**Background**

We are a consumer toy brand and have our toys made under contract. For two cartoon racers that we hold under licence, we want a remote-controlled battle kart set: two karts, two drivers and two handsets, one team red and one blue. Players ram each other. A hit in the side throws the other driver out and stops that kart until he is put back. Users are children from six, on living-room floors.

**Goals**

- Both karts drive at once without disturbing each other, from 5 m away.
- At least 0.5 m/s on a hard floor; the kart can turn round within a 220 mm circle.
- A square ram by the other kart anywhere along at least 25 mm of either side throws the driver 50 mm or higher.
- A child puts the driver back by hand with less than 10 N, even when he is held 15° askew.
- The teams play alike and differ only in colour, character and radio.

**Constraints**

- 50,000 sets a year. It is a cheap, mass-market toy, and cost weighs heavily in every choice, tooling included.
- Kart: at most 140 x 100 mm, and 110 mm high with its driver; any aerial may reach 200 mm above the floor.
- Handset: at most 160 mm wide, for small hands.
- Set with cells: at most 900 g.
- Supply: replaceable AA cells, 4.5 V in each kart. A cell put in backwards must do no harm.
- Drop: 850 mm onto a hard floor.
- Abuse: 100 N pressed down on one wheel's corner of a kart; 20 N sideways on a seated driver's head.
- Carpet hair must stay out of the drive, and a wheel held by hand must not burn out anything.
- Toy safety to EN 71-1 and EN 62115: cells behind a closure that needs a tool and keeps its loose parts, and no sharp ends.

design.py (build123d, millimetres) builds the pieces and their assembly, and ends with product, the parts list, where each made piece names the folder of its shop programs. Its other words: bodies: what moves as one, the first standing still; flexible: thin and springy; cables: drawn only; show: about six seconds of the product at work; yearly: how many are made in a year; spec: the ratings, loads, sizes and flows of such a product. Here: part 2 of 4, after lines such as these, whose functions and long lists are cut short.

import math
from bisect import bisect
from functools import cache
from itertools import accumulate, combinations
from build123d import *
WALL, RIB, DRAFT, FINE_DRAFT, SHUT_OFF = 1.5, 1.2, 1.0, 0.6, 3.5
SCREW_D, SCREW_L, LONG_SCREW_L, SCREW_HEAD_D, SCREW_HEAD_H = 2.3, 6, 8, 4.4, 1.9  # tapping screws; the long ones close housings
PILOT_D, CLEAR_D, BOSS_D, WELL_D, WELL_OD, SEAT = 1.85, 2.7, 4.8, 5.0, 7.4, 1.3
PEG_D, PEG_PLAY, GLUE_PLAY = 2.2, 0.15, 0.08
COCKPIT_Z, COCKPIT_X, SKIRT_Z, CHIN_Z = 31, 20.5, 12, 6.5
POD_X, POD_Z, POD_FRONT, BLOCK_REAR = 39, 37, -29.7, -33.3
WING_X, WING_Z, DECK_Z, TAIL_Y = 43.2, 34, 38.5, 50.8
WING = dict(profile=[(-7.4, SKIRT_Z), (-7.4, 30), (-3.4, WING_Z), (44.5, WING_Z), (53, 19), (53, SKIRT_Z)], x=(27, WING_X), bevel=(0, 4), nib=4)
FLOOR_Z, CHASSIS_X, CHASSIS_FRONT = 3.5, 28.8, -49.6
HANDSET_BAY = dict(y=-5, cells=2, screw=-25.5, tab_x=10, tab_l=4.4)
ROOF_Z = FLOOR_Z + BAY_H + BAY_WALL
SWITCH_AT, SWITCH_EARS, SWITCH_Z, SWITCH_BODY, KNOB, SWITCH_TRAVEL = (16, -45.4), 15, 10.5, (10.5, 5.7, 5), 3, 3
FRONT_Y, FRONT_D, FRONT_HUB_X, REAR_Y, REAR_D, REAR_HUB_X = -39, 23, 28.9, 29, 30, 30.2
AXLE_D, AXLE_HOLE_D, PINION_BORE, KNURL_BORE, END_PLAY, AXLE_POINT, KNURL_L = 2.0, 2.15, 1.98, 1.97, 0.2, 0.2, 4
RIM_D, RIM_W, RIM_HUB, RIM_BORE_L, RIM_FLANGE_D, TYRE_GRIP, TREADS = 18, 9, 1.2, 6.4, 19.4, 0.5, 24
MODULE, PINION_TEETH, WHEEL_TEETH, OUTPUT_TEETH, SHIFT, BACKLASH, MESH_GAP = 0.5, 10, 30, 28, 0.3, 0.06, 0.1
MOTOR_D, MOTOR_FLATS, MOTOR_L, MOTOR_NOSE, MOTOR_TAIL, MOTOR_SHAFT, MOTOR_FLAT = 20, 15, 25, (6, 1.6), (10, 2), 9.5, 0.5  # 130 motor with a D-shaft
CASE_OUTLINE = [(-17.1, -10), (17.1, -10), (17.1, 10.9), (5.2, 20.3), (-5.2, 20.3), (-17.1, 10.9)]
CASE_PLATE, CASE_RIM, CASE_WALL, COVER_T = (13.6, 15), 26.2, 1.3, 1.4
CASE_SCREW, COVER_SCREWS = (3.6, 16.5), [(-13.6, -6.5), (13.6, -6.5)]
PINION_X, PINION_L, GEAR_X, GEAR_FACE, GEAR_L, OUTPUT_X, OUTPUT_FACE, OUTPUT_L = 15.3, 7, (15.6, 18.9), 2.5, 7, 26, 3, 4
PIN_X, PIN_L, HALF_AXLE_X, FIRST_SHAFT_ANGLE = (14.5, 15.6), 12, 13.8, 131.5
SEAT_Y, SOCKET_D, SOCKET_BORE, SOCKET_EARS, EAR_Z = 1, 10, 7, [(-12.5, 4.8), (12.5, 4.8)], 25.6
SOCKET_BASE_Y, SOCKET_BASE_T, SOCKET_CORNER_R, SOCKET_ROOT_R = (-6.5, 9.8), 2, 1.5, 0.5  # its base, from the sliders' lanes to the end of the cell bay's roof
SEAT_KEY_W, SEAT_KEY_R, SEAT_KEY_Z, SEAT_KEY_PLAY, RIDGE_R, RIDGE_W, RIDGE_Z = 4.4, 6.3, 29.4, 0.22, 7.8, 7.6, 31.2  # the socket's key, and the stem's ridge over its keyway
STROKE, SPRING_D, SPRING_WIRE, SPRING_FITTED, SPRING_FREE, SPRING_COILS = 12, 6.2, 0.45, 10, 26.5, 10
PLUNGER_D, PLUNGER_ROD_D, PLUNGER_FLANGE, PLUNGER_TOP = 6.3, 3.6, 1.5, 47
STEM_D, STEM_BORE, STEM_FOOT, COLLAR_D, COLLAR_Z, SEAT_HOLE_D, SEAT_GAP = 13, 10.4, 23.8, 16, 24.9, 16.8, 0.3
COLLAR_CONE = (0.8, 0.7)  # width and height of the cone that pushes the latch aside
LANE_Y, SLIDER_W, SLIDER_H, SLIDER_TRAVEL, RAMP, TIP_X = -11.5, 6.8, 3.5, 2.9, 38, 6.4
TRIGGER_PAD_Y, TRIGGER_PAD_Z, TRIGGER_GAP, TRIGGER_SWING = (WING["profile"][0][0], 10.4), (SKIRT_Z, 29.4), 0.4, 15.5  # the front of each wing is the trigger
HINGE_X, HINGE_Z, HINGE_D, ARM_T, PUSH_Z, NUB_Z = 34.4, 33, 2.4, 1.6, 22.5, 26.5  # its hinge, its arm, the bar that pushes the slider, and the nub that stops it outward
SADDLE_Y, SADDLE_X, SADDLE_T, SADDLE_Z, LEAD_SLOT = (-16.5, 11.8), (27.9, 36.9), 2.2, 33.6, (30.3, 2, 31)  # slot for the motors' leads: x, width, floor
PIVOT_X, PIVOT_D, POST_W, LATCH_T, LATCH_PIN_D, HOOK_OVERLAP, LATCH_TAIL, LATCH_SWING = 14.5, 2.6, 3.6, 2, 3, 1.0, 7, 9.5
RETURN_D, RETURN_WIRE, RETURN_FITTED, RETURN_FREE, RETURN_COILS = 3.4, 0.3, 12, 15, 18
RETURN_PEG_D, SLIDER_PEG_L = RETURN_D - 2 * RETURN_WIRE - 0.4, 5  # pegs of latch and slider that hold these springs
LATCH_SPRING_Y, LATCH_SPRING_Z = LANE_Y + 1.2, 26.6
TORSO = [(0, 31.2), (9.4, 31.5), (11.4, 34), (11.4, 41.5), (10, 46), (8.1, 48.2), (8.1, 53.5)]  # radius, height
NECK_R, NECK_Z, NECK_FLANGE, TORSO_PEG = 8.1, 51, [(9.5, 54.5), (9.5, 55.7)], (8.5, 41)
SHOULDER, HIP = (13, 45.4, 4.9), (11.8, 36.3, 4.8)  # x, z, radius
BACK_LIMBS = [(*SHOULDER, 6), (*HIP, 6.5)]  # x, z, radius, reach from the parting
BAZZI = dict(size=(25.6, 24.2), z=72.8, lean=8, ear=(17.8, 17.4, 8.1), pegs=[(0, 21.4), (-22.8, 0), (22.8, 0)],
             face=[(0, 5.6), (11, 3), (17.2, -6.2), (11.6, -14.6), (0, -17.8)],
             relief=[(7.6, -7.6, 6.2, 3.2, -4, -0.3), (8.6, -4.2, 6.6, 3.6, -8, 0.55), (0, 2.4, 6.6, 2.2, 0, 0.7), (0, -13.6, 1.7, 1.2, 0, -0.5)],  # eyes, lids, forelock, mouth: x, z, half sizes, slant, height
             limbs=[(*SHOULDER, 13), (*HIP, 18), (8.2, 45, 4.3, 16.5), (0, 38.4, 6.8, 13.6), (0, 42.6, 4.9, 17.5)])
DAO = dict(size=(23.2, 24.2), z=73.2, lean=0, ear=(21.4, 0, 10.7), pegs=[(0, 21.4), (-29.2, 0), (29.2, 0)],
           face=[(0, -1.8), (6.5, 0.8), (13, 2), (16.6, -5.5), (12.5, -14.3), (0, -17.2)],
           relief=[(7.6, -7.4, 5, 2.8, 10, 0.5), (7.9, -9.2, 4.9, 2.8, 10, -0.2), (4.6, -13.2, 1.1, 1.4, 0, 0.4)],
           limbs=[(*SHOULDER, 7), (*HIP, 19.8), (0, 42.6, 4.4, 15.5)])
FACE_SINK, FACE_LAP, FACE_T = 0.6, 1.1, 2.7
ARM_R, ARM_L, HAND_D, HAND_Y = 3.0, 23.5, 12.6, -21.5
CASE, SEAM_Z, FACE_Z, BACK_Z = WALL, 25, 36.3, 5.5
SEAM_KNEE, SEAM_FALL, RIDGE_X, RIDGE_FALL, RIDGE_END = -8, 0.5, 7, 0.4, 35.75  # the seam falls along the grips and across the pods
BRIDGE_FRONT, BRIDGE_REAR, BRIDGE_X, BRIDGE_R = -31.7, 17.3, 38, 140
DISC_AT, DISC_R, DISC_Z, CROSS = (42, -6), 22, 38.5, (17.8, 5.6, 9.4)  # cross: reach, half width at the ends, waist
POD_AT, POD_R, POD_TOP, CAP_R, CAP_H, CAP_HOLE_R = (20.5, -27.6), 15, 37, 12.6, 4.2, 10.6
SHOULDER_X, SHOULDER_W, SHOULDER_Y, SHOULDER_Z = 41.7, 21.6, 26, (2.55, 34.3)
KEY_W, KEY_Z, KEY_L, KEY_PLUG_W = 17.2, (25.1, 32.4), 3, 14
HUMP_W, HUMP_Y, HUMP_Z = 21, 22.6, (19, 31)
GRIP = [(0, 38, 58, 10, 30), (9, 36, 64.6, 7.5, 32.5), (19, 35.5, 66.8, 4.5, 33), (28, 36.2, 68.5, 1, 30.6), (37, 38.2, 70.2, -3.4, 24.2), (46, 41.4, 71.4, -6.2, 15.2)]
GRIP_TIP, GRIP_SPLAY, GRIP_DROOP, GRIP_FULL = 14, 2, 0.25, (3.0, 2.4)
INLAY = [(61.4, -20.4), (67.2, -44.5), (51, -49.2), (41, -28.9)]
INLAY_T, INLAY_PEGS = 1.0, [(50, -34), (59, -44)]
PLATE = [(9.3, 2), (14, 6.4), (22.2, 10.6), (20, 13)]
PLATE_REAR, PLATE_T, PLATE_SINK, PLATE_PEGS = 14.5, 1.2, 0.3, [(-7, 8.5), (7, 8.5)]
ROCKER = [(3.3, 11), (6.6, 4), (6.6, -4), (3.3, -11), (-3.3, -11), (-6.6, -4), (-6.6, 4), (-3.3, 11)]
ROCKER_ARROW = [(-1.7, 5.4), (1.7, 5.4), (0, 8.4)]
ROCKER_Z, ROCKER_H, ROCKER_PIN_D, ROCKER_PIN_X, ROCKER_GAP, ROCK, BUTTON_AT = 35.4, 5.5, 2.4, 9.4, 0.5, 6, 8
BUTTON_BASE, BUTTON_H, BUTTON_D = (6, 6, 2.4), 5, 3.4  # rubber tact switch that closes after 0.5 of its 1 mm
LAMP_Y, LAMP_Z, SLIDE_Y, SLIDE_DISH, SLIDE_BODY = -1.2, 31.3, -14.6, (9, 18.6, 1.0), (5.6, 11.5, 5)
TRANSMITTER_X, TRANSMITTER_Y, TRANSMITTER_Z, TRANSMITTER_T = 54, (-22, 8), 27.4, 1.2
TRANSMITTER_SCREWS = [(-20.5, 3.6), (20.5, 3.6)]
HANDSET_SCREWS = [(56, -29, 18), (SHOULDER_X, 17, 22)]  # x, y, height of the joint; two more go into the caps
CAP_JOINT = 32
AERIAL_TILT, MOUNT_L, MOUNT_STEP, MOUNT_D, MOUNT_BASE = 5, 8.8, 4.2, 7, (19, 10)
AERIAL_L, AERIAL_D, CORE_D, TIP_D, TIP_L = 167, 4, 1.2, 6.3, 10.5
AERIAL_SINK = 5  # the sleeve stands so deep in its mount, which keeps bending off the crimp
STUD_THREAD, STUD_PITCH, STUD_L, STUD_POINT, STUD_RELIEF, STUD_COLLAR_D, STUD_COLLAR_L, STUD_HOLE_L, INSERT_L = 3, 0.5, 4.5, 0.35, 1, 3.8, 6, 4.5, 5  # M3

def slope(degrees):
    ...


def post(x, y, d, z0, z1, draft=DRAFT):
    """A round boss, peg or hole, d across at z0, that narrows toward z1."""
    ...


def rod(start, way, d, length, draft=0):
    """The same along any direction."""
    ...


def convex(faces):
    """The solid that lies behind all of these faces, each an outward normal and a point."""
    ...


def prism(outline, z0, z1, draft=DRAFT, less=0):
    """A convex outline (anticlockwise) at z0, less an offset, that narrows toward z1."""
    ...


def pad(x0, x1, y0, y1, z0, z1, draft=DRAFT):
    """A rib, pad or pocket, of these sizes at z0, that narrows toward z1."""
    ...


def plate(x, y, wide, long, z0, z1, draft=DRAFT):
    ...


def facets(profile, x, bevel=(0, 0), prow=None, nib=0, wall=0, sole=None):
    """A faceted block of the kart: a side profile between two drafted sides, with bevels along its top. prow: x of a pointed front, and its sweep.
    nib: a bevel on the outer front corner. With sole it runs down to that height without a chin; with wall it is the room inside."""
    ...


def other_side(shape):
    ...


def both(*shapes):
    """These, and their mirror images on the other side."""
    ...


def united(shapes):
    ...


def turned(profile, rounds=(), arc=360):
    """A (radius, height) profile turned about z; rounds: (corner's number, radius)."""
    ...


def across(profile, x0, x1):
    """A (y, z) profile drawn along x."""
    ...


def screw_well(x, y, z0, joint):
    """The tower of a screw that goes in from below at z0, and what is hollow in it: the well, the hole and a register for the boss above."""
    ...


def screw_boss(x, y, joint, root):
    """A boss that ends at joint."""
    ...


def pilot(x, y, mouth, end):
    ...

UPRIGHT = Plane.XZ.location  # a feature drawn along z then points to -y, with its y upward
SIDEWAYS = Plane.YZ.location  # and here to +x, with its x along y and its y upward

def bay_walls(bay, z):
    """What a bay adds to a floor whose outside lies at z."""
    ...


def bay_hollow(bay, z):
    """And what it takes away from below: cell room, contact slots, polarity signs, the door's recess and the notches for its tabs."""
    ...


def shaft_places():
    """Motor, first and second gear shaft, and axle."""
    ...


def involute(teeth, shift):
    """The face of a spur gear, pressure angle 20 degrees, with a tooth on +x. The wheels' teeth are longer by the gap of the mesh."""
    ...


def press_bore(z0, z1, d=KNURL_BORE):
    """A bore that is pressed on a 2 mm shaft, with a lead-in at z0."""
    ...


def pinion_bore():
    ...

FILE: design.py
@cache
def make_pinion():
    """The flat drives it; the output gear stands in its way off the shaft. It is no wider than the motor's nose, and passes the case's hole on its motor."""
    with BuildPart() as pinion:
        extrude(involute(PINION_TEETH, SHIFT), PINION_L, dir=(0, 0, 1))
        add(post(0, 0, MOTOR_NOSE[0], 0, PINION_L, 0), mode=Mode.INTERSECT)
        add(pinion_bore(), mode=Mode.SUBTRACT)
    return pinion.part


@cache
def make_compound_gear():
    with BuildPart() as gear:
        extrude(involute(WHEEL_TEETH, -SHIFT), GEAR_FACE, dir=(0, 0, 1))
        extrude(involute(PINION_TEETH, SHIFT), GEAR_L, dir=(0, 0, 1))
        add(turned([(3.4, GEAR_FACE), (3.5, GEAR_FACE - 0.9), (5.3, GEAR_FACE - 0.9), (5.4, GEAR_FACE)]), mode=Mode.SUBTRACT)
        Hole(AXLE_HOLE_D / 2 - 0.025)
    return gear.part


@cache
def make_output_gear():
    with BuildPart() as gear:
        extrude(involute(OUTPUT_TEETH, -SHIFT), OUTPUT_FACE, dir=(0, 0, -1))
        add(post(0, 0, 5.2, 0, -OUTPUT_L, 0))
        add(turned([(2.6, -OUTPUT_FACE), (2.7, -1.6), (4.8, -1.6), (4.9, -OUTPUT_FACE)]), mode=Mode.SUBTRACT)
        add(press_bore(0, -OUTPUT_L), mode=Mode.SUBTRACT)
    return gear.part


def case_well():
    return united([post(*CASE_SCREW, WELL_D - 0.1, CASE_PLATE[1], 0.7 + SEAT, FINE_DRAFT), post(*CASE_SCREW, CLEAR_D, 0.7 + SEAT, 0.7, 0)])


@cache
def make_gearbox_case():
    """One half. The other is the same piece, turned about the upright through the middle of the axle."""
    inner, outer = CASE_PLATE
    motor, first, second, axle = shaft_places()
    tail, boss = (-motor[0], motor[1]), (-CASE_SCREW[0], CASE_SCREW[1])
    with BuildPart() as case:
        # Gear chamber
        add(prism(CASE_OUTLINE, inner, CASE_RIM, FINE_DRAFT))
        add(prism(CASE_OUTLINE, CASE_RIM, outer, FINE_DRAFT, CASE_WALL - 0.1), mode=Mode.SUBTRACT)
        # Motor cradle, open at the top for leads and cooling
        (left, foot), (right, _), (_, side) = CASE_OUTLINE[:3]
        add(pad(left, right, foot, side, inner, 0, FINE_DRAFT))
        add(pad(left + CASE_WALL - 0.1, right - CASE_WALL + 0.1, foot + CASE_WALL, side + 2, 0, inner, FINE_DRAFT), mode=Mode.SUBTRACT)
        add(post(*tail, MOTOR_TAIL[0] + 2.4, inner, inner - MOTOR_TAIL[1] + 0.1, 0))
        add(post(*tail, MOTOR_TAIL[0] + 0.15, 0, inner, 0), mode=Mode.SUBTRACT)
        add(post(*motor, MOTOR_NOSE[0] + 0.1, inner, outer, 0), mode=Mode.SUBTRACT)
        # Posts that join the halves, with a register
        add([post(*CASE_SCREW, WELL_OD - 0.2, inner, 0, FINE_DRAFT), screw_boss(*boss, -0.7, inner), plate(-0.6, CASE_SCREW[1], 2.4, 2.4, inner, 0.1, FINE_DRAFT)])
        add([case_well(), post(*CASE_SCREW, BOSS_D + 0.15, 0, 0.7, 0), pilot(*boss, -0.7, LONG_SCREW_L - 1), post(*boss, 2.4, outer, LONG_SCREW_L + 0.5, FINE_DRAFT)], mode=Mode.SUBTRACT)
        # Bearings and the cover's bosses
        for at, top, d in ((first, GEAR_X[0] - 0.1, 4.4), (second, GEAR_X[1] - 0.1, 3.9), (axle, GEAR_X[1] - 0.4, 4.3)):
            add(post(*at, d, outer, top))
        add([post(*at, AXLE_D + 0.05, GEAR_X[1], x - 0.1, 0) for at, x in zip((first, second), PIN_X)], mode=Mode.SUBTRACT)
        add(post(*axle, AXLE_HOLE_D, inner, CASE_RIM, 0), mode=Mode.SUBTRACT)
        add([screw_boss(*at, CASE_RIM, outer) for at in COVER_SCREWS])
        add([pilot(*at, CASE_RIM, outer + 1) for at in COVER_SCREWS], mode=Mode.SUBTRACT)
    return case.part


@cache
def make_gearbox_cover():
    _, first, second, axle = shaft_places()
    outside = CASE_RIM + COVER_T
    with BuildPart() as cover:
        add(prism(CASE_OUTLINE, CASE_RIM, outside, 0, 0.13))
        # A lip that enters the chamber, broken at the screws and the wheels
        for x, y, wide, long in ((0, CASE_OUTLINE[3][1] - CASE_WALL - 0.5, 8, 1), *[(s * (CASE_OUTLINE[1][0] - CASE_WALL - 0.5), 0, 1, 5) for s in (-1, 1)]):
            add(plate(x, y, wide, long, CASE_RIM, CASE_RIM - 1.2, 0))
        add([post(*first, 4.4, CASE_RIM, GEAR_X[0] + GEAR_L + 0.15), post(*second, 3.9, CASE_RIM, GEAR_X[1] + GEAR_L + 0.15, 0)])
        add([post(*second, 4.4, outside, outside + 1.1), post(*axle, 5, outside, REAR_HUB_X - END_PLAY)])
        add([post(*at, AXLE_D + 0.05, GEAR_X[1], x + PIN_L + 0.15, 0) for at, x in zip((first, second), PIN_X)], mode=Mode.SUBTRACT)
        add([post(*axle, AXLE_HOLE_D, CASE_RIM, REAR_HUB_X, 0), *[post(*at, CLEAR_D, CASE_RIM, outside, 0) for at in COVER_SCREWS]], mode=Mode.SUBTRACT)
    return cover.part


def axle(length):
    with BuildPart() as wire:
        Cylinder(AXLE_D / 2, length, align=(Align.CENTER, Align.CENTER, Align.MIN))
        chamfer(wire.edges().filter_by(GeomType.CIRCLE), AXLE_POINT)
    return wire.part


HALF_AXLE_L = REAR_HUB_X + RIM_BORE_L - HALF_AXLE_X
FRONT_AXLE_L = 2 * (FRONT_HUB_X + RIM_BORE_L)


@cache
def make_half_axle():
    return axle(HALF_AXLE_L)


@cache
def make_front_axle():
    return axle(FRONT_AXLE_L)


# ================================================================ wheels, drawn along z from the hub's inner end
RIM_FACE = RIM_HUB + RIM_W
RIM_SEAT = RIM_FACE - 3.9  # from here to the flange the rim has no draft, and grips the tyre


@cache
def make_rim():
    r, web = RIM_D / 2, RIM_FACE - 2.8
    with BuildPart() as rim:
        add(turned([(0, 0), (2.4, 0), (2.55, web), (r - 1.45, web), (r - 1.3, RIM_HUB), (r - 0.1, RIM_HUB), (r, RIM_SEAT), (r, RIM_FACE - 1), (RIM_FLANGE_D / 2, RIM_FACE - 1), (RIM_FLANGE_D / 2, RIM_FACE),
                    (r - 1.1, RIM_FACE), (r - 1.5, web + 1.4), (2.6, web + 1.4), (2.2, RIM_FACE - 0.6), (0, RIM_FACE - 0.6)]))
        with BuildSketch(Plane.XY.offset(web + 1.4)):
            with PolarLocations(r / 2 + 0.4, 5):
                Rectangle(r - 2.4, 1.6)
        extrude(amount=0.6)
        add(press_bore(0, RIM_BORE_L), mode=Mode.SUBTRACT)
    return rim.part


def tyre_seat(play):
    """The inside of a tyre, with a step for the rim's flange. The hard front tyre is glued on, the soft rear tyre stretched on."""
    r = (RIM_D + play) / 2
    return [(RIM_FLANGE_D / 2 + 0.2, RIM_FACE), (RIM_FLANGE_D / 2 + 0.1, RIM_FACE - 1), (r, RIM_FACE - 1), (r, RIM_SEAT), (r - 0.1, RIM_HUB)]


@cache
def make_front_tyre():
    r = FRONT_D / 2
    with BuildPart() as tyre:
        add(turned([*tyre_seat(GLUE_PLAY), (r - 0.1, RIM_HUB), (r, RIM_HUB + RIM_W / 2), (r - 0.1, RIM_FACE)], [(5, 0.8), (7, 0.8)]))
    return tyre.part


@cache
def make_rear_tyre():
    r, inner = REAR_D / 2, RIM_D / 2
    with BuildPart() as tyre:
        add(turned([*tyre_seat(-TYRE_GRIP), (inner + 1.8, RIM_HUB), (inner + 2, RIM_FACE - 2.6), (r - 2.4, RIM_FACE - 2.6), (r - 2.2, RIM_HUB), (r - 0.1, RIM_HUB), (r, RIM_HUB + RIM_W / 2), (r - 0.1, RIM_FACE)], [(9, 1), (11, 1.4)]))
        for z, way in ((RIM_HUB, 1), (RIM_FACE, -1)):
            with BuildSketch(Plane.XY.offset(z)):
                with PolarLocations(r, TREADS, 90 / TREADS * way):
                    Rectangle(1.1, 1.2)
            extrude(amount=2.9 * way, mode=Mode.SUBTRACT)
    return tyre.part


# ================================================================ ejector
SOCKET_LIP = ROOF_Z + SPRING_FITTED + PLUNGER_FLANGE + STROKE


def seat_key(z0, play=0):
    """The rib behind the socket, with a gable that turns the driver to the front from 20 degrees either way; with play, the keyway in his stem.
    Turned further he stands on the gable, clear of the latch, and the plunger pushes him off again."""
    half, top = SEAT_KEY_W / 2 + play, SEAT_KEY_Z + 2 * play
    grown = (ROOF_Z - z0) * slope(FINE_DRAFT)
    gable = [((s, 0, 1), (0, 0, top)) for s in (-1, 1)]
    sides = [((s, 0, slope(FINE_DRAFT)), (s * half, 0, ROOF_Z)) for s in (-1, 1)]
    return post(0, 0, 2 * (SEAT_KEY_R + play + grown), z0, top, FINE_DRAFT) & convex([*gable, *sides, ((0, 0, -1), (0, 0, z0)), ((0, -1, 0), (0, 2, 0)), ((0, 1, 0), (0, SOCKET_D, 0))])


def socket_hollows():
    ears = [(x, y - SEAT_Y) for x, y in SOCKET_EARS]
    return [post(0, 0, SOCKET_BORE + 0.1, ROOF_Z, SOCKET_LIP, FINE_DRAFT), post(0, 0, PLUNGER_ROD_D + 0.4, SOCKET_LIP, SOCKET_LIP + SEAT, 0),
            *[post(x, y, BOSS_D + 0.35, ROOF_Z, EAR_Z, FINE_DRAFT) for x, y in ears], *[post(x, y, CLEAR_D, EAR_Z, EAR_Z + SEAT, 0) for x, y in ears]]


@cache
def make_ejector_socket():
    """The tube that the driver stands on. Its base lies flat on the cell bay's roof, and carries a push or a knock on his head into it."""
    ears, (front, rear) = [(x, y - SEAT_Y) for x, y in SOCKET_EARS], SOCKET_BASE_Y
    with BuildPart() as socket:
        with BuildSketch(Plane.XY.offset(ROOF_Z)):
            with Locations((0, front - SEAT_Y)):
                RectangleRounded(2 * ears[1][0], rear - front, SOCKET_CORNER_R, align=(Align.CENTER, Align.MIN))
        extrude(amount=SOCKET_BASE_T, taper=DRAFT)
        add([post(0, 0, SOCKET_D, ROOF_Z, SOCKET_LIP + SEAT, FINE_DRAFT), seat_key(ROOF_Z)])
        fillet(socket.faces().filter_by(Plane.XY).sort_by(Axis.Z)[1].inner_wires().edges(), SOCKET_ROOT_R)
        add(turned([(SOCKET_D / 2 - 1.1, SOCKET_LIP + SEAT), (SOCKET_D / 2 + 0.4, SOCKET_LIP + SEAT - 1.5), (SOCKET_D / 2 + 0.4, SOCKET_LIP + SEAT)]), mode=Mode.SUBTRACT)  # lead-in
        add([post(x, y, WELL_OD, ROOF_Z, EAR_Z + SEAT) for x, y in ears])
        add(socket_hollows(), mode=Mode.SUBTRACT)
    return socket.part


@cache
def make_plunger():
    z, r, guide = ROOF_Z + SPRING_FITTED, PLUNGER_ROD_D / 2, SPRING_D / 2 - SPRING_WIRE - 0.5
    with BuildPart() as plunger:
        add(turned([(0, z - 2.8), (guide - 0.4, z - 2.8), (guide, z), (PLUNGER_D / 2, z), (PLUNGER_D / 2, z + PLUNGER_FLANGE), (r + 0.1, z + PLUNGER_FLANGE),
                    (r - 0.05, PLUNGER_TOP - 0.4), (r - 0.45, PLUNGER_TOP), (0, PLUNGER_TOP)]))
    return plunger.part


def stem_core(z0=STEM_FOOT):
    grown = (ROOF_Z - z0) * slope(FINE_DRAFT)
    return united([post(0, 0, STEM_BORE + 2 * grown, z0, PLUNGER_TOP, FINE_DRAFT), seat_key(z0, SEAT_KEY_PLAY)])


@cache
def make_latch_stem():
    r, (peg_x, peg_z), (cone_w, cone_h) = STEM_D / 2, TORSO_PEG, COLLAR_CONE
    with BuildPart() as stem:
        add(turned([(0, STEM_FOOT), (COLLAR_D / 2 - cone_w, STEM_FOOT), (COLLAR_D / 2, STEM_FOOT + cone_h), (COLLAR_D / 2, COLLAR_Z), (r, COLLAR_Z), (r, PLUNGER_TOP + 1), (0, PLUNGER_TOP + 1.5)]))
        add(post(0, 0, 2 * RIDGE_R, STEM_FOOT, RIDGE_Z, 0) & pad(-RIDGE_W / 2, RIDGE_W / 2, 0, COLLAR_D, STEM_FOOT, RIDGE_Z, 0))
        # Forked wings, clamped between the torso's halves
        with BuildSketch(Plane.XZ.shift_origin((0, 0, peg_z + SEAT_GAP))):
            wing = [(r - 0.4, -4.5), (peg_x + 0.9, -2), (peg_x + 0.9, 2), (r - 0.4, 4.5)]
            Polygon(*wing, *[(-x, -z) for x, z in wing], align=None)
            with Locations((-peg_x - 1, 0), (peg_x + 1, 0)):
                SlotCenterToCenter(2, PEG_D - 0.3, mode=Mode.SUBTRACT)
        extrude(amount=0.7, both=True)
        add(stem_core(), mode=Mode.SUBTRACT)
    return stem.part


@cache
def make_latch():
    """Drawn in its place in the kart. The hook lies beyond the seat's axis, where a swing of 4 degrees clears the collar. Hook, ramps, lanes and the body's ring over the latch are greased."""
    z, hook, tail = COLLAR_Z, COLLAR_D / 2 - HOOK_OVERLAP, PIVOT_X + LATCH_TAIL
    with BuildPart() as latch:
        with BuildSketch(Plane.XY.offset(z)):
            Polygon((-3.6, LANE_Y - 2), (PIVOT_X, LANE_Y - 2.6), (tail + 2, LANE_Y - 0.8), (tail + 2, LATCH_SPRING_Y), (PIVOT_X + 2, LATCH_SPRING_Y), (PIVOT_X, LANE_Y + 2.6), (5.5, LANE_Y + 3),
                    (0.6, SEAT_Y - 8.5), (0, SEAT_Y - 5.5), (-3.6, SEAT_Y - 4.5), (-5.6, SEAT_Y - 6.6), align=None)
            with Locations((PIVOT_X, LANE_Y)):
                Circle(3)
                Circle(PIVOT_D / 2 + 0.08, mode=Mode.SUBTRACT)
        extrude(amount=LATCH_T)
        # The hook's edge, with a lead-in for the collar
        add(Pos(0, SEAT_Y) * turned([(0, z), (hook, z), (hook, z + 1), (hook + 0.7, z + LATCH_T), (0, z + LATCH_T)]), mode=Mode.SUBTRACT)
        add(post(0, LANE_Y, LATCH_PIN_D, z, ROOF_Z + 0.3, 0))
        add(pad(tail - 2, tail + 2, LANE_Y - 0.6, LATCH_SPRING_Y, z, LATCH_SPRING_Z + RETURN_D / 2, 0))
        add(rod((tail, LATCH_SPRING_Y, LATCH_SPRING_Z), (0, 1, 0), RETURN_PEG_D, 2, 8))
    return latch.part


SLIDER_Z = ROOF_Z + 0.05
SLIDER_MID = SLIDER_Z + SLIDER_H / 2


@cache
def make_slider():
    """The right one in its place. The left one is the same piece turned over, so that the two tips pass over one another."""
    half, end = SLIDER_W / 2, HINGE_X - HINGE_D / 2
    ramp = lambda x: LANE_Y + (LATCH_PIN_D / 2 + 0.03) / math.cos(math.radians(RAMP)) - x * slope(RAMP)
    stop, window = CHASSIS_X - 0.2 + SLIDER_TRAVEL, PIVOT_X - POST_W / 2
    with BuildPart() as slider:
        with BuildSketch(Plane.XY.offset(SLIDER_MID)):
            Polygon((-0.3, ramp(-0.3)), (TIP_X, ramp(TIP_X)), (TIP_X + 1, LANE_Y - half), (end, LANE_Y - half), (end, LANE_Y + half + 1.4), (stop, LANE_Y + half + 1.4), (stop, LANE_Y + half), (-0.3, LANE_Y + half), align=None)
            with Locations((window, LANE_Y)):
                Rectangle(POST_W + RETURN_FITTED, POST_W + 0.2, align=(Align.MIN, Align.CENTER), mode=Mode.SUBTRACT)
            with Locations(((TIP_X + window) / 2, LANE_Y), ((window + POST_W + RETURN_FITTED + end) / 2, LANE_Y)):
                SlotOverall(POST_W, 1.8, rotation=90, mode=Mode.SUBTRACT)
        extrude(amount=SLIDER_H / 2, both=True)
        add(rod((window + POST_W + RETURN_FITTED, LANE_Y, SLIDER_MID), (-1, 0, 0), RETURN_PEG_D, SLIDER_PEG_L, DRAFT))  # keeps the spring in its window
        add(pad(-1, TIP_X, LANE_Y - half, LANE_Y + half + 1, SLIDER_MID - 0.1, SLIDER_MID + SLIDER_H, 0), mode=Mode.SUBTRACT)
    return slider.part


def trigger_pad(wall=0):
    """The front of the right wing, or with wall the room in it; it draws along x."""
    (y0, y1), (z0, z1) = TRIGGER_PAD_Y, TRIGGER_PAD_Z
    return facets(**WING, wall=wall) & SIDEWAYS * pad(y0 + wall, y1 - wall, z0 + wall, z1 - wall, HINGE_X - wall, WING_X + 1)


@cache
def make_right_trigger():
    """A flap that hangs in the chassis's saddles, flush with the wing and proud of pod and tyre. A nose pushes it in by 3.7 mm, until it lies on the cell bay."""
    front, rear = SADDLE_Y[0] + SADDLE_T / 2 + 0.05, TRIGGER_PAD_Y[1]
    joint_y, brim_z = TRIGGER_PAD_Y[0] + WALL, TRIGGER_PAD_Z[1] - WALL
    pod = POD_X - WALL + (COCKPIT_Z - NUB_Z - HINGE_D / 2) * slope(DRAFT)
    with BuildPart() as flap:
        add(trigger_pad())
        with BuildSketch(Plane.YZ.offset(HINGE_X)):
            Polygon((front, PUSH_Z), (joint_y, PUSH_Z), (joint_y, brim_z), (rear, brim_z), (rear, HINGE_Z), (front, HINGE_Z), align=None)
        extrude(amount=ARM_T / 2, both=True)
        add(trigger_pad(WALL), mode=Mode.SUBTRACT)
        add(rod((HINGE_X, SADDLE_Y[0] - 0.8, HINGE_Z), (0, 1, 0), HINGE_D, SADDLE_Y[1] - SADDLE_Y[0] + 1.6))
        add(rod((HINGE_X, front, PUSH_Z), (0, 1, 0), HINGE_D, TRIGGER_PAD_Y[0] + 1 - front))
        add(rod((HINGE_X, LANE_Y, NUB_Z), (1, 0, 0), HINGE_D, pod - HINGE_X, DRAFT))
    return flap.part


@cache
def make_left_trigger():
    with BuildPart() as left:
        add(other_side(make_right_trigger()))
    return left.part


def coil(d, wire, length):
    with BuildPart() as spring:
        with BuildSketch():
            Circle(d / 2)
            Circle(d / 2 - wire, mode=Mode.SUBTRACT)
        extrude(amount=length)
    return spring.part


@cache
def make_ejector_spring():
    return coil(SPRING_D, SPRING_WIRE, SPRING_FITTED)


@cache
def make_return_spring():
    return coil(RETURN_D, RETURN_WIRE, RETURN_FITTED)


# ================================================================ drivers: hollow halves that part at y = 0; side -1 is the front
def limb(x, z, r, reach, side, wall=0):
    """An arm, leg or bump that stands out from the parting, drafted, with a round end."""
    lean, r, reach = math.radians(1.5), r - wall, reach - wall
    end = (r - reach * math.tan(lean)) * math.cos(lean) / (1 - math.sin(lean))
    at = lambda a: (end * math.cos(a), reach - end + end * math.sin(a))
    with BuildPart() as lobe:
        with BuildSketch(Plane.XZ):
            with BuildLine():
                Polyline((0, reach), (0, 0), (r, 0), at(lean))
                ThreePointArc(at(lean), at(math.pi / 4), (0, reach))
            make_face()
        revolve(axis=Axis.Z)
    return Plane((x, 0, z), x_dir=(0, 0, -1), z_dir=(0, side, 0)).location * lobe.part


def half_turn(shape, side):
    """A half-turned solid, which lies at +y, brought to that side."""
    return shape if side > 0 else shape.rotate(Axis.Z, 180)


def torso_skin(limbs, side, wall=0):
    (_, foot), *middle, (_, neck) = TORSO
    shift = [(0.3, 1), (1, 0.45), (1, 0.15), (0.95, -0.4), (1, -0.4)]
    profile = [(0, foot + wall), *[(r - wall * a, z + wall * b) for (r, z), (a, b) in zip(middle, shift)]]
    top = NECK_FLANGE[-1][1]
    profile += [(NECK_R - wall, top + 1), (0, top + 1)] if wall else [(NECK_R, neck), *NECK_FLANGE, (0, top + 0.4)]
    barrel = half_turn(turned(profile, [(1, 2.2 - wall), (2, 3 - wall), (3, 8 - wall), (4, 5 - wall)], 180), side)
    return united([barrel, *[limb(s * x, z, r, reach, side, wall) for x, z, r, reach in limbs for s in ((-1, 1) if x else (1,))]])


def torso_half(limbs, side):
    x, z = TORSO_PEG
    with BuildPart() as half:
        add(torso_skin(limbs, side))
        add(torso_skin(limbs, side, WALL), mode=Mode.SUBTRACT)
        # Bosses that clamp the stem's wings, with pegs in front and holes behind
        roofs = torso_skin(limbs, side, WALL / 2)
        for s in (-1, 1):
            add(rod((s * x, 25 * side, z), (0, -side, 0), 4.5, 24.28, FINE_DRAFT) & roofs)
            peg = rod((s * x, -1, z), (0, 1, 0), PEG_D - 0.4 + PEG_PLAY * (side > 0), 3.7 + 0.5 * side)
            add(peg, mode=Mode.SUBTRACT if side > 0 else Mode.ADD)
        add(stem_hole(), mode=Mode.SUBTRACT)
    return half.part


def stem_hole():
    return post(0, 0, STEM_D + 0.1, COCKPIT_Z - 1, COCKPIT_Z + 3, 0)


def dao_limbs():
    return [*DAO["limbs"], (*SHOULDER[:2], ARM_R, ARM_L)]


@cache
def make_torso_back():
    return torso_half(BACK_LIMBS, 1)


@cache
def make_bazzi_torso():
    return torso_half(BAZZI["limbs"], -1)


@cache
def make_dao_torso():
    return torso_half(dao_limbs(), -1)


@cache
def make_hand():
    """A ball that is glued over the end of the arm; its socket opens toward +y."""
    with BuildPart() as hand:
        Sphere(HAND_D / 2, rotation=(90, 0, 0))
        add(hand_socket(), mode=Mode.SUBTRACT)
    return hand.part


def hand_socket():
    return Pos(0, -HAND_Y) * limb(0, 0, ARM_R + 0.04, ARM_L + 0.04, -1)


def head_skin(who, side, wall=0, ears=True):
    """Half a head about its own middle, or with wall what lies that far inside."""
    (wide, high), (ear_x, ear_z, ear_r) = who["size"], who["ear"]
    with BuildPart() as head:
        with BuildSketch():
            Ellipse(wide - wall, high - wall)
            Rectangle(2 * (wide - wall) - 0.02, 2 * high, mode=Mode.INTERSECT)
            if ears and not ear_z:
                with Locations((-ear_x, 0), (ear_x, 0)):
                    Circle(ear_r - wall)
            split(bisect_by=Plane.XZ, keep=Keep.BOTTOM)
        revolve(axis=Axis.X, revolution_arc=180)
        if ears and ear_z:
            with Locations((-ear_x, ear_z), (ear_x, ear_z)):
                Sphere(ear_r - wall, 0, 90, rotation=(0, 0, 90), align=None)
    return Rot(-90 * side, 0, 0) * Rot(0, 0, 90 + 90 * side) * head.part


def face_outline(who, grown):
    half = who["face"]
    points = [Vector(p) for p in (*half, *[(-x, z) for x, z in half[-2:0:-1]])]
    ways = [(b - a).normalized() for a, b in zip(points[-1:] + points, points[1:] + points[:1])]
    return Edge.make_spline([p + Vector(-w.Y, w.X) * grown for p, w in zip(points, ways)], periodic=True)


def face_window(who, grown=0):
    """The opening of the hood or helmet, drawn forward from the parting."""
    return UPRIGHT * Pos(0, 0, 2) * Solid.extrude(Face(Wire([face_outline(who, grown)])), (0, 0, 30))


def face_flange(who):
    """A cone from the head's middle, which gives the flange a square edge."""
    (wide, high), outline = (size - WALL for size in who["size"]), face_outline(who, FACE_LAP)
    rim = [Vector(p.X, p.Y, high * math.sqrt(1 - (p.X / wide) ** 2 - (p.Y / high) ** 2)) for p in (outline @ (k / 32) for k in range(32))]
    return UPRIGHT * Solid.make_loft([Wire([Edge.make_spline([p * (z / p.Z) for p in rim], periodic=True)]) for z in (4, high + 1)], ruled=True)


def head_place(who):
    """The head over the seat axis: it leans back about the neck."""
    return Pos(0, 0, NECK_Z) * Rot(-who["lean"], 0, 0) * Pos(0, 0, who["z"] - NECK_Z)


def neck_hole(who):
    return head_place(who).inverse() * post(0, 0, 2 * NECK_R + 0.1, NECK_Z - 4, NECK_Z + 4, 0)


def head_half(who, side):
    with BuildPart() as half:
        add(head_skin(who, side))
        add(head_skin(who, side, WALL), mode=Mode.SUBTRACT)
        # Pegs in front, holes behind
        roofs = head_skin(who, side, WALL / 2)
        for x, z in who["pegs"]:
            add(rod((x, 16 * side, z), (0, -side, 0), 4.6, 16, FINE_DRAFT) & roofs)
            add(rod((x, -1, z), (0, 1, 0), PEG_D + PEG_PLAY * (side > 0), 4.2 + 0.5 * side), mode=Mode.SUBTRACT if side > 0 else Mode.ADD)
        add(neck_hole(who), mode=Mode.SUBTRACT)
        if side < 0:
            add(face_window(who), mode=Mode.SUBTRACT)
    return half.part


def face(who):
    skin = lambda depth: head_skin(who, -1, depth, ears=False)
    with BuildPart() as mask:
        add(skin(FACE_SINK) & face_window(who, -0.1) - skin(FACE_T - 0.6))
        add(skin(WALL + 0.03) & face_flange(who))  # flange behind the opening
        for x, z, a, b, slant, high in who["relief"]:
            for s in ((-1, 1) if x else (1,)):
                patch = UPRIGHT * Pos(s * x, z, 2) * Rot(0, 0, s * slant) * Solid.extrude(Face(Wire([Edge.make_ellipse(a, b)])), (0, 0, 30))
                if high > 0:
                    add(patch & skin(FACE_SINK - high))
                else:
                    add(patch - skin(FACE_SINK - high), mode=Mode.SUBTRACT)
        add(skin(FACE_T), mode=Mode.SUBTRACT)
        Box(2 * (max(x for x, _ in who["face"]) + FACE_LAP / 2), 60, 60, mode=Mode.INTERSECT)  # flats, one for the gate
    return mask.part


@cache
def make_bazzi_head_front():
    return head_half(BAZZI, -1)


@cache
def make_bazzi_head_back():
    return head_half(BAZZI, 1)


@cache
def make_bazzi_face():
    return face(BAZZI)


@cache
def make_dao_head_front():
    return head_half(DAO, -1)


@cache
def make_dao_head_back():
    return head_half(DAO, 1)


@cache
def make_dao_face():
    return face(DAO)

# ================================================================ handset; side 1 is the upper shell, -1 the lower
def seam(y):
    """Height of the seam along the grips."""
    return min(SEAM_Z, SEAM_Z + SEAM_FALL * (y - SEAM_KNEE))


@cache
def under_seam(reach=130):
    """All that lies under the seam: level at the rear, falling along the grips, and like a roof across the pods."""
    grips = across([(-reach, -60), (reach, -60), (reach, SEAM_Z), (SEAM_KNEE, SEAM_Z), (-reach, seam(-reach))], -reach, reach)
    eave = SEAM_Z - RIDGE_FALL * (RIDGE_END - RIDGE_X)
    roof = Face(Wire.make_polygon([(x, -reach, z) for x, z in ((-RIDGE_END, -60), (RIDGE_END, -60), (RIDGE_END, eave), (RIDGE_X, SEAM_Z), (-RIDGE_X, SEAM_Z), (-RIDGE_END, eave))]))
    return united([grips, Solid.extrude(roof, (0, reach, 0))])


def grip_section(d, x0, x1, high, full, base):
    """Half an outline across the grip, from x0 to x1 on its base, leaning in from there for draft."""
    x, half = (x0 + x1) / 2, (x1 - x0) / 2
    lean, turns = min(0.045 * abs(high), 0.6 * half), [k * math.pi / 200 for k in range(201)]
    rise = [abs(math.sin(t)) ** (2 / full) if 0 < k < 200 else 0 for k, t in enumerate(turns)]
    fine = [Vector(x + (half - lean * r) * math.copysign(abs(math.cos(t)) ** (2 / full), math.cos(t)), -d, base + high * r) for t, r in zip(turns, rise)]
    run = [0, *accumulate((b - a).length for a, b in zip(fine, fine[1:]))]
    spots = [(bisect(run, s := run[-1] * k / 10) - 1, s) for k in range(1, 10)]
    points = [fine[0], *(fine[i] + (fine[i + 1] - fine[i]) * ((s - run[i]) / (run[i + 1] - run[i])) for i, s in spots), fine[-1]]
    ways = [Vector(-lean, 0, way * high).normalized() * (run[-1] / 10) for way in (1, -1)]
    return Wire([Edge.make_spline(points, ways, parameters=list(range(11)), scale=False), Edge.make_line(fine[-1], fine[0])])


def even(rows, count=20):
    """Rows at even steps, on curves that pass through the given ones and never overshoot them."""
    steps = [math.hypot(b[0] - a[0], max(abs(v - u) for u, v in zip(a[1:], b[1:]))) for a, b in zip(rows, rows[1:])]
    rates = [[(v - u) / h for u, v in zip(a, b)] for a, b, h in zip(rows, rows[1:], steps)]
    slopes = [rates[0], *([2 * p * q / (p + q) if p * q > 0 else 0 for p, q in zip(a, b)] for a, b in zip(rates, rates[1:])), rates[-1]]
    out = []
    for i in range(count):
        s, k = i * sum(steps) / (count - 1), 0
        while k < len(steps) - 1 and s > steps[k]:
            s, k = s - steps[k], k + 1
        t, h = s / steps[k], steps[k]
        out.append([(1 + 2 * t) * (1 - t) ** 2 * a + t * (1 - t) ** 2 * h * p + t * t * (3 - 2 * t) * b + t * t * (t - 1) * h * q for a, b, p, q in zip(rows[k], rows[k + 1], slopes[k], slopes[k + 1])])
    return out


@cache
def grip(side, wall=0):
    """The right grip's upper or lower half, lofted through its rows; it reaches past the seam."""
    past, rows = 0.6 + (wall > 0) * 0.6 - (wall < -0.5) * 0.3, []
    level = lambda d: SEAM_Z + SEAM_FALL * (-d - SEAM_KNEE)
    for k, (d, x0, x1, *heights) in enumerate(GRIP):
        a, b = GRIP[max(k - 1, 0)], GRIP[min(k + 1, len(GRIP) - 1)]
        steep = lambda i: math.hypot(1, (b[i] - a[i]) / (b[0] - a[0]))
        top = heights[side > 0] - side * wall * steep(3 + (side > 0))
        rows.append((d + wall * (k == 0), x0 + wall * steep(1), x1 - wall * steep(2), top - level(d) + side * past))
    d, x0, x1, high = rows[-1]
    for f in (0.97, 0.9, 0.8, 0.68, 0.55, 0.42, 0.28, 0.15):
        t = math.sqrt(1 - f * f)
        x = (x0 + x1) / 2 + GRIP_SPLAY * t
        rows.append((d + (GRIP_TIP - wall) * t, x - (x1 - x0) / 2 * f, x + (x1 - x0) / 2 * f, (high - side * past) * f * (1 - GRIP_DROOP * t * (side > 0)) + side * past))
    return Solid.make_loft([grip_section(d, x0, x1, high, GRIP_FULL[side < 0], level(d) - side * past) for d, x0, x1, high in even(rows)])


def drum(at, r, level, start, end, edge, wall):
    """A drafted drum of radius r at level, from start to a rounded end."""
    side, lean = math.copysign(1, end - start), slope(DRAFT)
    start, end = start - side * bool(wall), end - side * wall
    profile = [(0, start), (r - wall + abs(start - level) * lean, start), (r - wall - abs(end - level) * lean, end), (0, end)]
    return Pos(*at) * Rot(0, 0, 160) * turned(profile, [(2, max(edge - wall, 0.4))])


def rounded_block(outline, start, end, edge, wall, corner=0):
    """A drafted block on a sketch, of that size at the seam, with a rounded end."""
    side = math.copysign(1, end - start)
    start, end = start - side * bool(wall), end - side * wall
    with BuildPart() as block:
        with BuildSketch(Plane.XY.offset(start)) as base:
            add(outline(wall - abs(start - SEAM_Z) * slope(DRAFT)))
            if corner:
                fillet(base.vertices(), max(corner - wall, 1.2))
        extrude(amount=end - start, taper=DRAFT)
        fillet(block.faces().sort_by(Axis.Z)[-1 if side > 0 else 0].edges(), max(edge - wall, 0.4))
    return block.part


def bridge(start, end, edge, wall):
    """The middle of the case: a straight front, an arched rear, and ends that lie hidden in discs and pods."""
    side, lean = math.copysign(1, end - start), slope(DRAFT)
    z0, z1, front = start - side * bool(wall), end - side * wall, BRIDGE_FRONT + wall
    with BuildPart() as block:
        with BuildSketch(Plane.YZ) as section:
            Polygon((front - abs(z0 - SEAM_Z) * lean, z0), (BRIDGE_REAR + 2, z0), (BRIDGE_REAR + 2, z1), (front + abs(z1 - SEAM_Z) * lean, z1), align=None)
            fillet(section.vertices().sort_by_distance((front, z1, 0))[0], max(edge - wall, 0.4))
        extrude(amount=BRIDGE_X, both=True)
        add(drum((0, BRIDGE_REAR - BRIDGE_R), BRIDGE_R, SEAM_Z, start, end, edge, wall), mode=Mode.INTERSECT)
        add(both(prism([(POD_AT[0], BRIDGE_FRONT - 2), (BRIDGE_X + 2, BRIDGE_FRONT - 2), (BRIDGE_X + 2, -10)], 0, DISC_Z, 0)), mode=Mode.SUBTRACT)
    return block.part


def oblong(x, y0, y1, wide):
    return lambda less: Face(Wire.make_polygon([(x - wide / 2 + less, y0 + less), (x + wide / 2 - less, y0 + less), (x + wide / 2 - less, y1 - less), (x - wide / 2 + less, y1 - less)]))


@cache
def case_skin(side, wall=0):
    """One shell's outside as a solid that reaches past the seam, or with wall the room in it."""
    up = side > 0
    start = 9 if up else SEAM_Z + 2
    middle = [bridge(start + 1, FACE_Z if up else BACK_Z, 3 if up else 1.6, wall),
              rounded_block(oblong(0, 9, HUMP_Y, HUMP_W), SEAM_Z - 2.5 * side, HUMP_Z[up], 2, wall, 3)]
    right = [drum(DISC_AT, DISC_R, SEAM_Z - 4 * (not up), start, DISC_Z if up else BACK_Z + 1, 1.6 if up else 7, wall),
             drum(POD_AT, POD_R, 20, start + 0.5, POD_TOP if up else BACK_Z, 1.2 if up else 1.6, wall),
             rounded_block(oblong(SHOULDER_X, 2, SHOULDER_Y, SHOULDER_W), SEAM_Z - 3 * side, SHOULDER_Z[up], 2 if up else 2.6, wall, 3)]
    grips = grip(side, wall)
    return united([united(middle + both(*right)), *both(grips)])


def rocker_places():
    """Forward and back under the left thumb, turning under the right."""
    return [Pos(-DISC_AT[0], DISC_AT[1]), Pos(*DISC_AT) * Rot(0, 0, 90)]


def plate_outline(grown=0):
    with BuildSketch() as plan:
        with BuildLine():
            left = [(-x, y) for x, y in PLATE]
            Polyline(*left[::-1], *PLATE)
            ThreePointArc(PLATE[-1], (0, PLATE_REAR), left[-1])
        make_face()
        fillet(plan.vertices(), 1)
        if grown:
            offset(amount=grown)
    return plan.sketch


def cross_field():
    """The sunk cross round a rocker."""
    reach, end, waist = CROSS
    with BuildSketch(Plane.XY.offset(DISC_Z - 0.3)) as plan:
        with BuildLine():
            for k in range(4):
                p = [Vector(v).rotate(Axis.Z, 90 * k) for v in ((reach, -end), (reach, end), (waist, waist), (end, reach))]
                Line(*p[:2])
                ThreePointArc(*p[1:])
        make_face()
    return Solid.extrude(plan.sketch.face(), (0, 0, 0.6))


def mount_place():
    """The aerial's axis, from the face of the hump."""
    return Pos(0, HUMP_Y, SEAM_Z) * Rot(AERIAL_TILT - 90, 0, 0)


def mount_hole():
    return mount_place() * post(0, 0, MOUNT_D + 0.2, -3, 0.9, 0)


def key_notches():
    return both(plate(SHOULDER_X, SHOULDER_Y - 0.9, KEY_PLUG_W + 1, 2.5, SEAM_Z - 0.5, KEY_Z[1] - 1.3, 3))


def slide_dish(grown=0):
    wide, long, deep = SLIDE_DISH
    with BuildPart() as dish:
        with BuildSketch(Plane.XY.offset(FACE_Z + 0.2 - 1.2 * bool(grown))):
            with Locations((0, SLIDE_Y)):
                SlotOverall(long + 2 * grown, wide + 2 * grown, rotation=90)
        extrude(amount=-(deep + 0.2 + grown - 1.2 * bool(grown)), taper=30)
    return dish.part


@cache
def face_sinkings():
    """Recesses in the upper shell's face."""
    pods = both(post(*POD_AT, 2 * POD_R + 0.6, POD_TOP, DISC_Z + 1, 0))
    fields = [(Pos(s * DISC_AT[0], DISC_AT[1]) * cross_field()) for s in (-1, 1)]
    lines = both(plate(7.2, -10, 0.7, 20, FACE_Z + 0.1, FACE_Z - 0.3, 0), prism([(10.5, -9.6), (18.5, -11.4), (18.5, -5.6), (10.5, -7.4)], FACE_Z + 0.1, FACE_Z - 0.3, 0))
    return [*pods, *fields, *lines, slide_dish(), Solid.extrude(Pos(0, 0, FACE_Z - PLATE_SINK) * plate_outline(0.12).face(), (0, 0, PLATE_SINK + 0.1))]


@cache
def face_windows():
    """Holes through the upper shell's face."""
    rockers = [p * prism(ROCKER[::-1], DISC_Z - CASE - 0.1, DISC_Z, 0, -ROCKER_GAP) for p in rocker_places()]
    pegs = [post(x, y, PEG_D + PEG_PLAY, FACE_Z - CASE - 0.1, FACE_Z, 0) for x, y in PLATE_PEGS]
    return [*rockers, *pegs, *both(post(*POD_AT, 2 * CAP_HOLE_R, POD_TOP - CASE - 0.1, POD_TOP, 0)), post(0, LAMP_Y, 3.2, FACE_Z - CASE - 0.1, FACE_Z, 0),
            plate(0, SLIDE_Y, KNOB + 0.5, KNOB + SWITCH_TRAVEL + 0.8, FACE_Z - 3, FACE_Z, 0)]


def inlay_holes():
    return both(*[post(x, y, PEG_D + 0.4, seam(y) + 3, DISC_Z, 0) for x, y in INLAY_PEGS])


def shell_screws():
    return [(s * x, y, joint) for x, y, joint in HANDSET_SCREWS for s in (-1, 1)]


def grip_top(x, y, side, wall=0):
    """Height of a grip's face over (x, y)."""
    hits = [p.Z for p, _ in grip(side, wall).find_intersection_points(Axis((abs(x), y, 0), (0, 0, 1)))]
    return max(hits) if side > 0 else min(hits)


@cache
def upper_inside():
    """Bosses and saddles under the face."""
    under, solids = DISC_Z - CASE, [slide_dish(1.3)]
    for x, y, joint in shell_screws():
        root = grip_top(x, y, 1, 0) - 1.2 if y < 0 else SHOULDER_Z[1] - 1
        solids.append((screw_boss(x, y, joint, DISC_Z) & both(grip(1, CASE / 2))[x < 0] if y < 0 else screw_boss(x, y, joint, root)).cut(pilot(x, y, joint, root - 1.2)))
    solids += [screw_boss(x, y, TRANSMITTER_Z + TRANSMITTER_T, FACE_Z - 1).cut(pilot(x, y, TRANSMITTER_Z, FACE_Z - CASE)) for x, y in TRANSMITTER_SCREWS]
    gap, x0 = ROCKER_PIN_D + 0.15, ROCKER[1][0] + ROCKER_GAP + 0.3
    slot = united([rod((-12, 0, ROCKER_Z), (1, 0, 0), gap, 24), plate(0, 0, 24, gap, ROCKER_Z, ROCKER_Z - 3, 0)])
    saddles = [pad(s * x0, s * (ROCKER_PIN_X - 0.1), -2.6, 2.6, under + 0.4, ROCKER_Z - 1.2, 0).cut(slot) for s in (-1, 1)]
    cheeks = [pad(s * (ROCKER_PIN_X - 0.1), s * (ROCKER_PIN_X + 1.2), -2.6, 2.6, under + 0.4, ROCKER_Z - 1.2, 0).cut(pad(-ROCKER_PIN_X - 0.15, ROCKER_PIN_X + 0.15, -gap / 2, gap / 2, ROCKER_Z + gap / 2, 30, 0)) for s in (-1, 1)]
    return solids + [p * united(pair) for p in rocker_places() for pair in zip(saddles, cheeks)]


@cache
def make_upper_shell():
    with BuildPart() as shell:
        add(case_skin(1))
        add(case_skin(1, CASE), mode=Mode.SUBTRACT)
        add(under_seam(), mode=Mode.SUBTRACT)
        add(both(turned([(CAP_HOLE_R, POD_TOP - CASE), (POD_R - 1.2, POD_TOP - CASE), (POD_R - 1.2, POD_TOP), (CAP_HOLE_R, POD_TOP)]).moved(Pos(*POD_AT))))
        add(both(post(*POD_AT, 2 * (POD_R + 1.8), POD_TOP - CASE, POD_TOP + 0.5, 0) & post(*DISC_AT, 2 * DISC_R - CASE - 0.6, POD_TOP - CASE, DISC_Z, 0)))
        add(upper_inside())
        add(face_sinkings(), mode=Mode.SUBTRACT)
        add([*face_windows(), *inlay_holes(), *key_notches(), mount_hole()], mode=Mode.SUBTRACT)
    return shell.part


def lower_screws():
    """(x, y, the shell's back there, height of the joint)"""
    return [*[(x, y, grip_top(x, y, -1) - 2 if y < 0 else SHOULDER_Z[0], joint) for x, y, joint in shell_screws()], *[(s * POD_AT[0], POD_AT[1], BACK_Z, CAP_JOINT) for s in (-1, 1)]]


@cache
def lower_inside():
    """Cell bay, screw towers and the ribs that bear the board under the rockers."""
    towers = []
    for x, y, back, joint in lower_screws():
        tower, _, register = screw_well(x, y, back + 0.5, joint)
        towers.append((tower & both(grip(-1, CASE / 2))[x < 0].fuse(plate(x, y, 12, 12, seam(y) - 3, joint + 2, 0)) if abs(x) > 50 else tower).cut(register))
    ribs = [plate(s * DISC_AT[0], DISC_AT[1], wide, long, BACK_Z + 2, TRANSMITTER_Z, FINE_DRAFT) for s in (-1, 1) for wide, long in ((8, 1.8), (1.8, 8))]
    return [*bay_walls(HANDSET_BAY, BACK_Z), *towers, *ribs]


@cache
def lower_hollows():
    return [bay_hollow(HANDSET_BAY, BACK_Z), *[h for x, y, back, joint in lower_screws() for h in screw_well(x, y, back + 0.5, joint)[1]]]


@cache
def make_lower_shell():
    with BuildPart() as shell:
        add(case_skin(-1))
        add(case_skin(-1, CASE), mode=Mode.SUBTRACT)
        add(under_seam(), mode=Mode.INTERSECT)
        add(lower_inside())
        add([*lower_hollows(), mount_hole()], mode=Mode.SUBTRACT)
    return shell.part


def inlay_prism(grown=0):
    """The right inlay seen along the pull: an arc under the disc, two straight sides and a round end."""
    outer, outer_end, inner_end, inner = map(Vector, INLAY)
    with BuildSketch(Plane.XY.offset(-10)) as plan:
        with BuildLine():
            side = Line(outer, outer_end)
            Line(inner_end, inner)
            TangentArc(outer_end, inner_end, tangent=side % 1)
            RadiusArc(inner, outer, -(DISC_R + 4))
        make_face()
        fillet(plan.vertices().sort_by(Axis.Y)[-2:], 1.6)
        if grown:
            offset(amount=grown)
    return Solid.extrude(plan.sketch.face(), (0, 0, 50))


@cache
def make_right_inlay():
    with BuildPart() as inlay:
        add(grip(1, -INLAY_T) & inlay_prism())
        add(grip(1, -0.03), mode=Mode.SUBTRACT)
        add([post(x, y, PEG_D + 0.15, DISC_Z, grip_top(x, y, 1) - 3.6, 0) & grip(1, -INLAY_T / 2) for x, y in INLAY_PEGS])
    return inlay.part


@cache
def make_left_inlay():
    with BuildPart() as inlay:
        add(other_side(make_right_inlay()))
    return inlay.part


@cache
def make_name_plate():
    with BuildPart() as sign:
        extrude(plate_outline(), PLATE_T, dir=(0, 0, 1))
        add([post(x, y, PEG_D, 0, -2, 0) for x, y in PLATE_PEGS])
    return sign.part


@cache
def make_round_cap():
    """Its rim lies at z = 0. A case screw draws it down."""
    skirt, joint = CAP_HOLE_R - 0.1, CAP_JOINT - POD_TOP
    with BuildPart() as cap:
        with BuildSketch(Plane.XZ):
            with BuildLine():
                Polyline((0, CAP_H), (0, CAP_H - WALL - 0.1), (BOSS_D - 1.5, CAP_H - WALL - 0.1))
                TangentArc((BOSS_D - 1.5, CAP_H - WALL - 0.1), (skirt - RIB, CAP_H - WALL - 1.1), tangent=(1, 0))
                Polyline((skirt - RIB, CAP_H - WALL - 1.1), (skirt - RIB + 0.1, -WALL), (skirt, -WALL), (skirt, 0), (CAP_R, 0))
                ThreePointArc((CAP_R, 0), (CAP_R - 0.65, 1.75), (CAP_R - 2.3, CAP_H - 1.4))
                TangentArc((0, CAP_H), (CAP_R - 2.3, CAP_H - 1.4), tangent=(1, 0))
            make_face()
        revolve(axis=Axis.Z)
        add(screw_boss(0, 0, joint, CAP_H - 1))
        add(pilot(0, 0, joint, CAP_H - WALL - 0.4), mode=Mode.SUBTRACT)
    return cap.part


@cache
def make_rocker():
    """Drawn about its pivot, which lies along x."""
    outline, keel, button = ROCKER[::-1], ROCKER_Z - TRANSMITTER_Z - TRANSMITTER_T - 0.03, TRANSMITTER_Z + TRANSMITTER_T + BUTTON_H - ROCKER_Z
    sin, cos = math.sin(math.radians(ROCK)), math.cos(math.radians(ROCK))
    with BuildPart() as rocker:
        add(prism(outline, 0, ROCKER_H, 2))
        chamfer(rocker.faces().sort_by(Axis.Z)[-1].edges(), 0.8)
        add(prism(outline, 0, ROCKER_H - WALL, 2, WALL - 0.1), mode=Mode.SUBTRACT)
        add(turned([(1.3, ROCKER_H), (1.5, ROCKER_H - 0.3), (2, ROCKER_H - 0.3), (2.2, ROCKER_H)]), mode=Mode.SUBTRACT)
        add([prism(ROCKER_ARROW, ROCKER_H, ROCKER_H - 0.25, 10).rotate(Axis.Z, turn) for turn in (0, 180)], mode=Mode.SUBTRACT)
        # Pivot pins, two nubs over the switches, and keels whose flats end the travel on the board
        add(both(rod((ROCKER[1][0] - 1, 0, 0), (1, 0, 0), ROCKER_PIN_D, ROCKER_PIN_X - ROCKER[1][0] + 1)))
        add([post(0, s * BUTTON_AT, 2.6, ROCKER_H - 1, button - 0.04) for s in (-1, 1)])
        add([pad(-RIB / 2, RIB / 2, s * BUTTON_AT, s * (ROCKER[0][1] - 1), ROCKER_H - 1.2, 0.5) for s in (-1, 1)])
        half = [(keel * sin / 2, -keel), (keel * sin, -keel * cos), (2.6, -keel * cos + (2.6 - keel * sin) * sin / cos), (2.9, ROCKER_H - 1)]
        flank = across([*half, *[(-y, z) for y, z in half[::-1]]], 1.5, 5)
        add(both(flank & plate(3.2, 0, RIB + 0.2, 8, ROCKER_H, -keel - 1, FINE_DRAFT)))
    return rocker.part


@cache
def make_shoulder_key():
    """A dummy key; z points out of the case."""
    high = KEY_Z[1] - KEY_Z[0]
    with BuildPart() as key:
        with BuildSketch():
            RectangleRounded(KEY_W, high, 1.8)
        extrude(amount=KEY_L, taper=2)
        with BuildSketch(Plane.XZ):
            with Locations((0, KEY_L - 36)):
                Circle(36)
        extrude(amount=high, both=True, mode=Mode.INTERSECT)
        add(plate(0, 0, KEY_PLUG_W, high - 2.8, 0, -CASE, 0))  # plug
        add(plate(0, 0, KEY_PLUG_W - 2 * RIB, high - 2.8 - 2 * RIB, -CASE, KEY_L - 1.8), mode=Mode.SUBTRACT)
    return key.part


def mount_seat():
    """What lies inside the hump's face, seen from the aerial's axis."""
    return Rot(-AERIAL_TILT, 0, 0) * plate(0, 0, 80, 80, 0, -40, 0)


def mount_bore():
    """It holds the sleeve closely and has a lead-in."""
    return united([post(0, 0, AERIAL_D + 0.16, MOUNT_L, MOUNT_L - AERIAL_SINK - STUD_COLLAR_L, FINE_DRAFT), post(0, 0, AERIAL_D + 0.7, MOUNT_L, MOUNT_L - 1.2, 15)])


@cache
def make_aerial_mount():
    (wide, high), end = MOUNT_BASE, MOUNT_L - AERIAL_SINK - STUD_COLLAR_L - INSERT_L
    with BuildPart() as mount:
        with BuildSketch(Plane.XY.offset(1.1)):
            RectangleRounded(wide, high, 2.5)
        with BuildSketch(Plane.XY.offset(MOUNT_STEP)):
            RectangleRounded(wide - 8, high - 2, 2.5)
        loft()
        extrude(mount.faces().sort_by(Axis.Z)[0], 2.6)
        add(mount_seat(), mode=Mode.SUBTRACT)
        add([post(0, 0, MOUNT_D + 0.2, 1, MOUNT_L), post(0, 0, MOUNT_D, 1, end)])
        chamfer(mount.faces().sort_by(Axis.Z)[-1].edges(), 0.7)
        add([mount_bore(), post(0, 0, STUD_THREAD + 1, end + INSERT_L, end, 0)], mode=Mode.SUBTRACT)
    return mount.part


@cache
def make_aerial_stud():
    """M3; its shoulder lies at z = 0."""
    r, root, collar = STUD_THREAD / 2, STUD_THREAD / 2 - STUD_POINT, STUD_COLLAR_D / 2
    with BuildPart() as stud:
        add(turned([(0, -STUD_L), (root, -STUD_L), (r, STUD_POINT - STUD_L), (r, -STUD_RELIEF), (root, -STUD_RELIEF), (root, 0), (collar, 0), (collar, STUD_COLLAR_L), (0, STUD_COLLAR_L)]))
        add(turned([(0, STUD_COLLAR_L), (CORE_D / 2, STUD_COLLAR_L), (CORE_D / 2, STUD_COLLAR_L - STUD_HOLE_L), (0, STUD_COLLAR_L - STUD_HOLE_L - 0.3 * CORE_D)]), mode=Mode.SUBTRACT)
    return stud.part


SLEEVE_L, SLEEVE_WALL = AERIAL_L - WALL, (AERIAL_D - CORE_D - GLUE_PLAY) / 2
CORE_L = SLEEVE_L + STUD_HOLE_L - 1


@cache
def make_aerial_core():
    with BuildPart() as core:
        Cylinder(CORE_D / 2, CORE_L, align=(Align.CENTER, Align.CENTER, Align.MIN))
    return core.part


@cache
def make_aerial_sleeve():
    return coil(AERIAL_D, SLEEVE_WALL, SLEEVE_L)


@cache
def make_aerial_tip():
    r, bore = TIP_D / 2, (AERIAL_D + GLUE_PLAY) / 2
    with BuildPart() as tip:
        add(turned([(bore, 0), (r + 0.1, 0), (r - 0.05, TIP_L), (0, TIP_L), (0, TIP_L - WALL), (bore, TIP_L - WALL)], [(2, 2.2)]))
    return tip.part


def button_places():
    return [p * Pos(0, s * BUTTON_AT) for p in rocker_places() for s in (-1, 1)]


SLIDE_PINS = [(0, SLIDE_Y + k * SWITCH_TRAVEL) for k in (-1, 0, 1)]
LAMP_PINS = [(s * 1.27, LAMP_Y) for s in (-1, 1)]
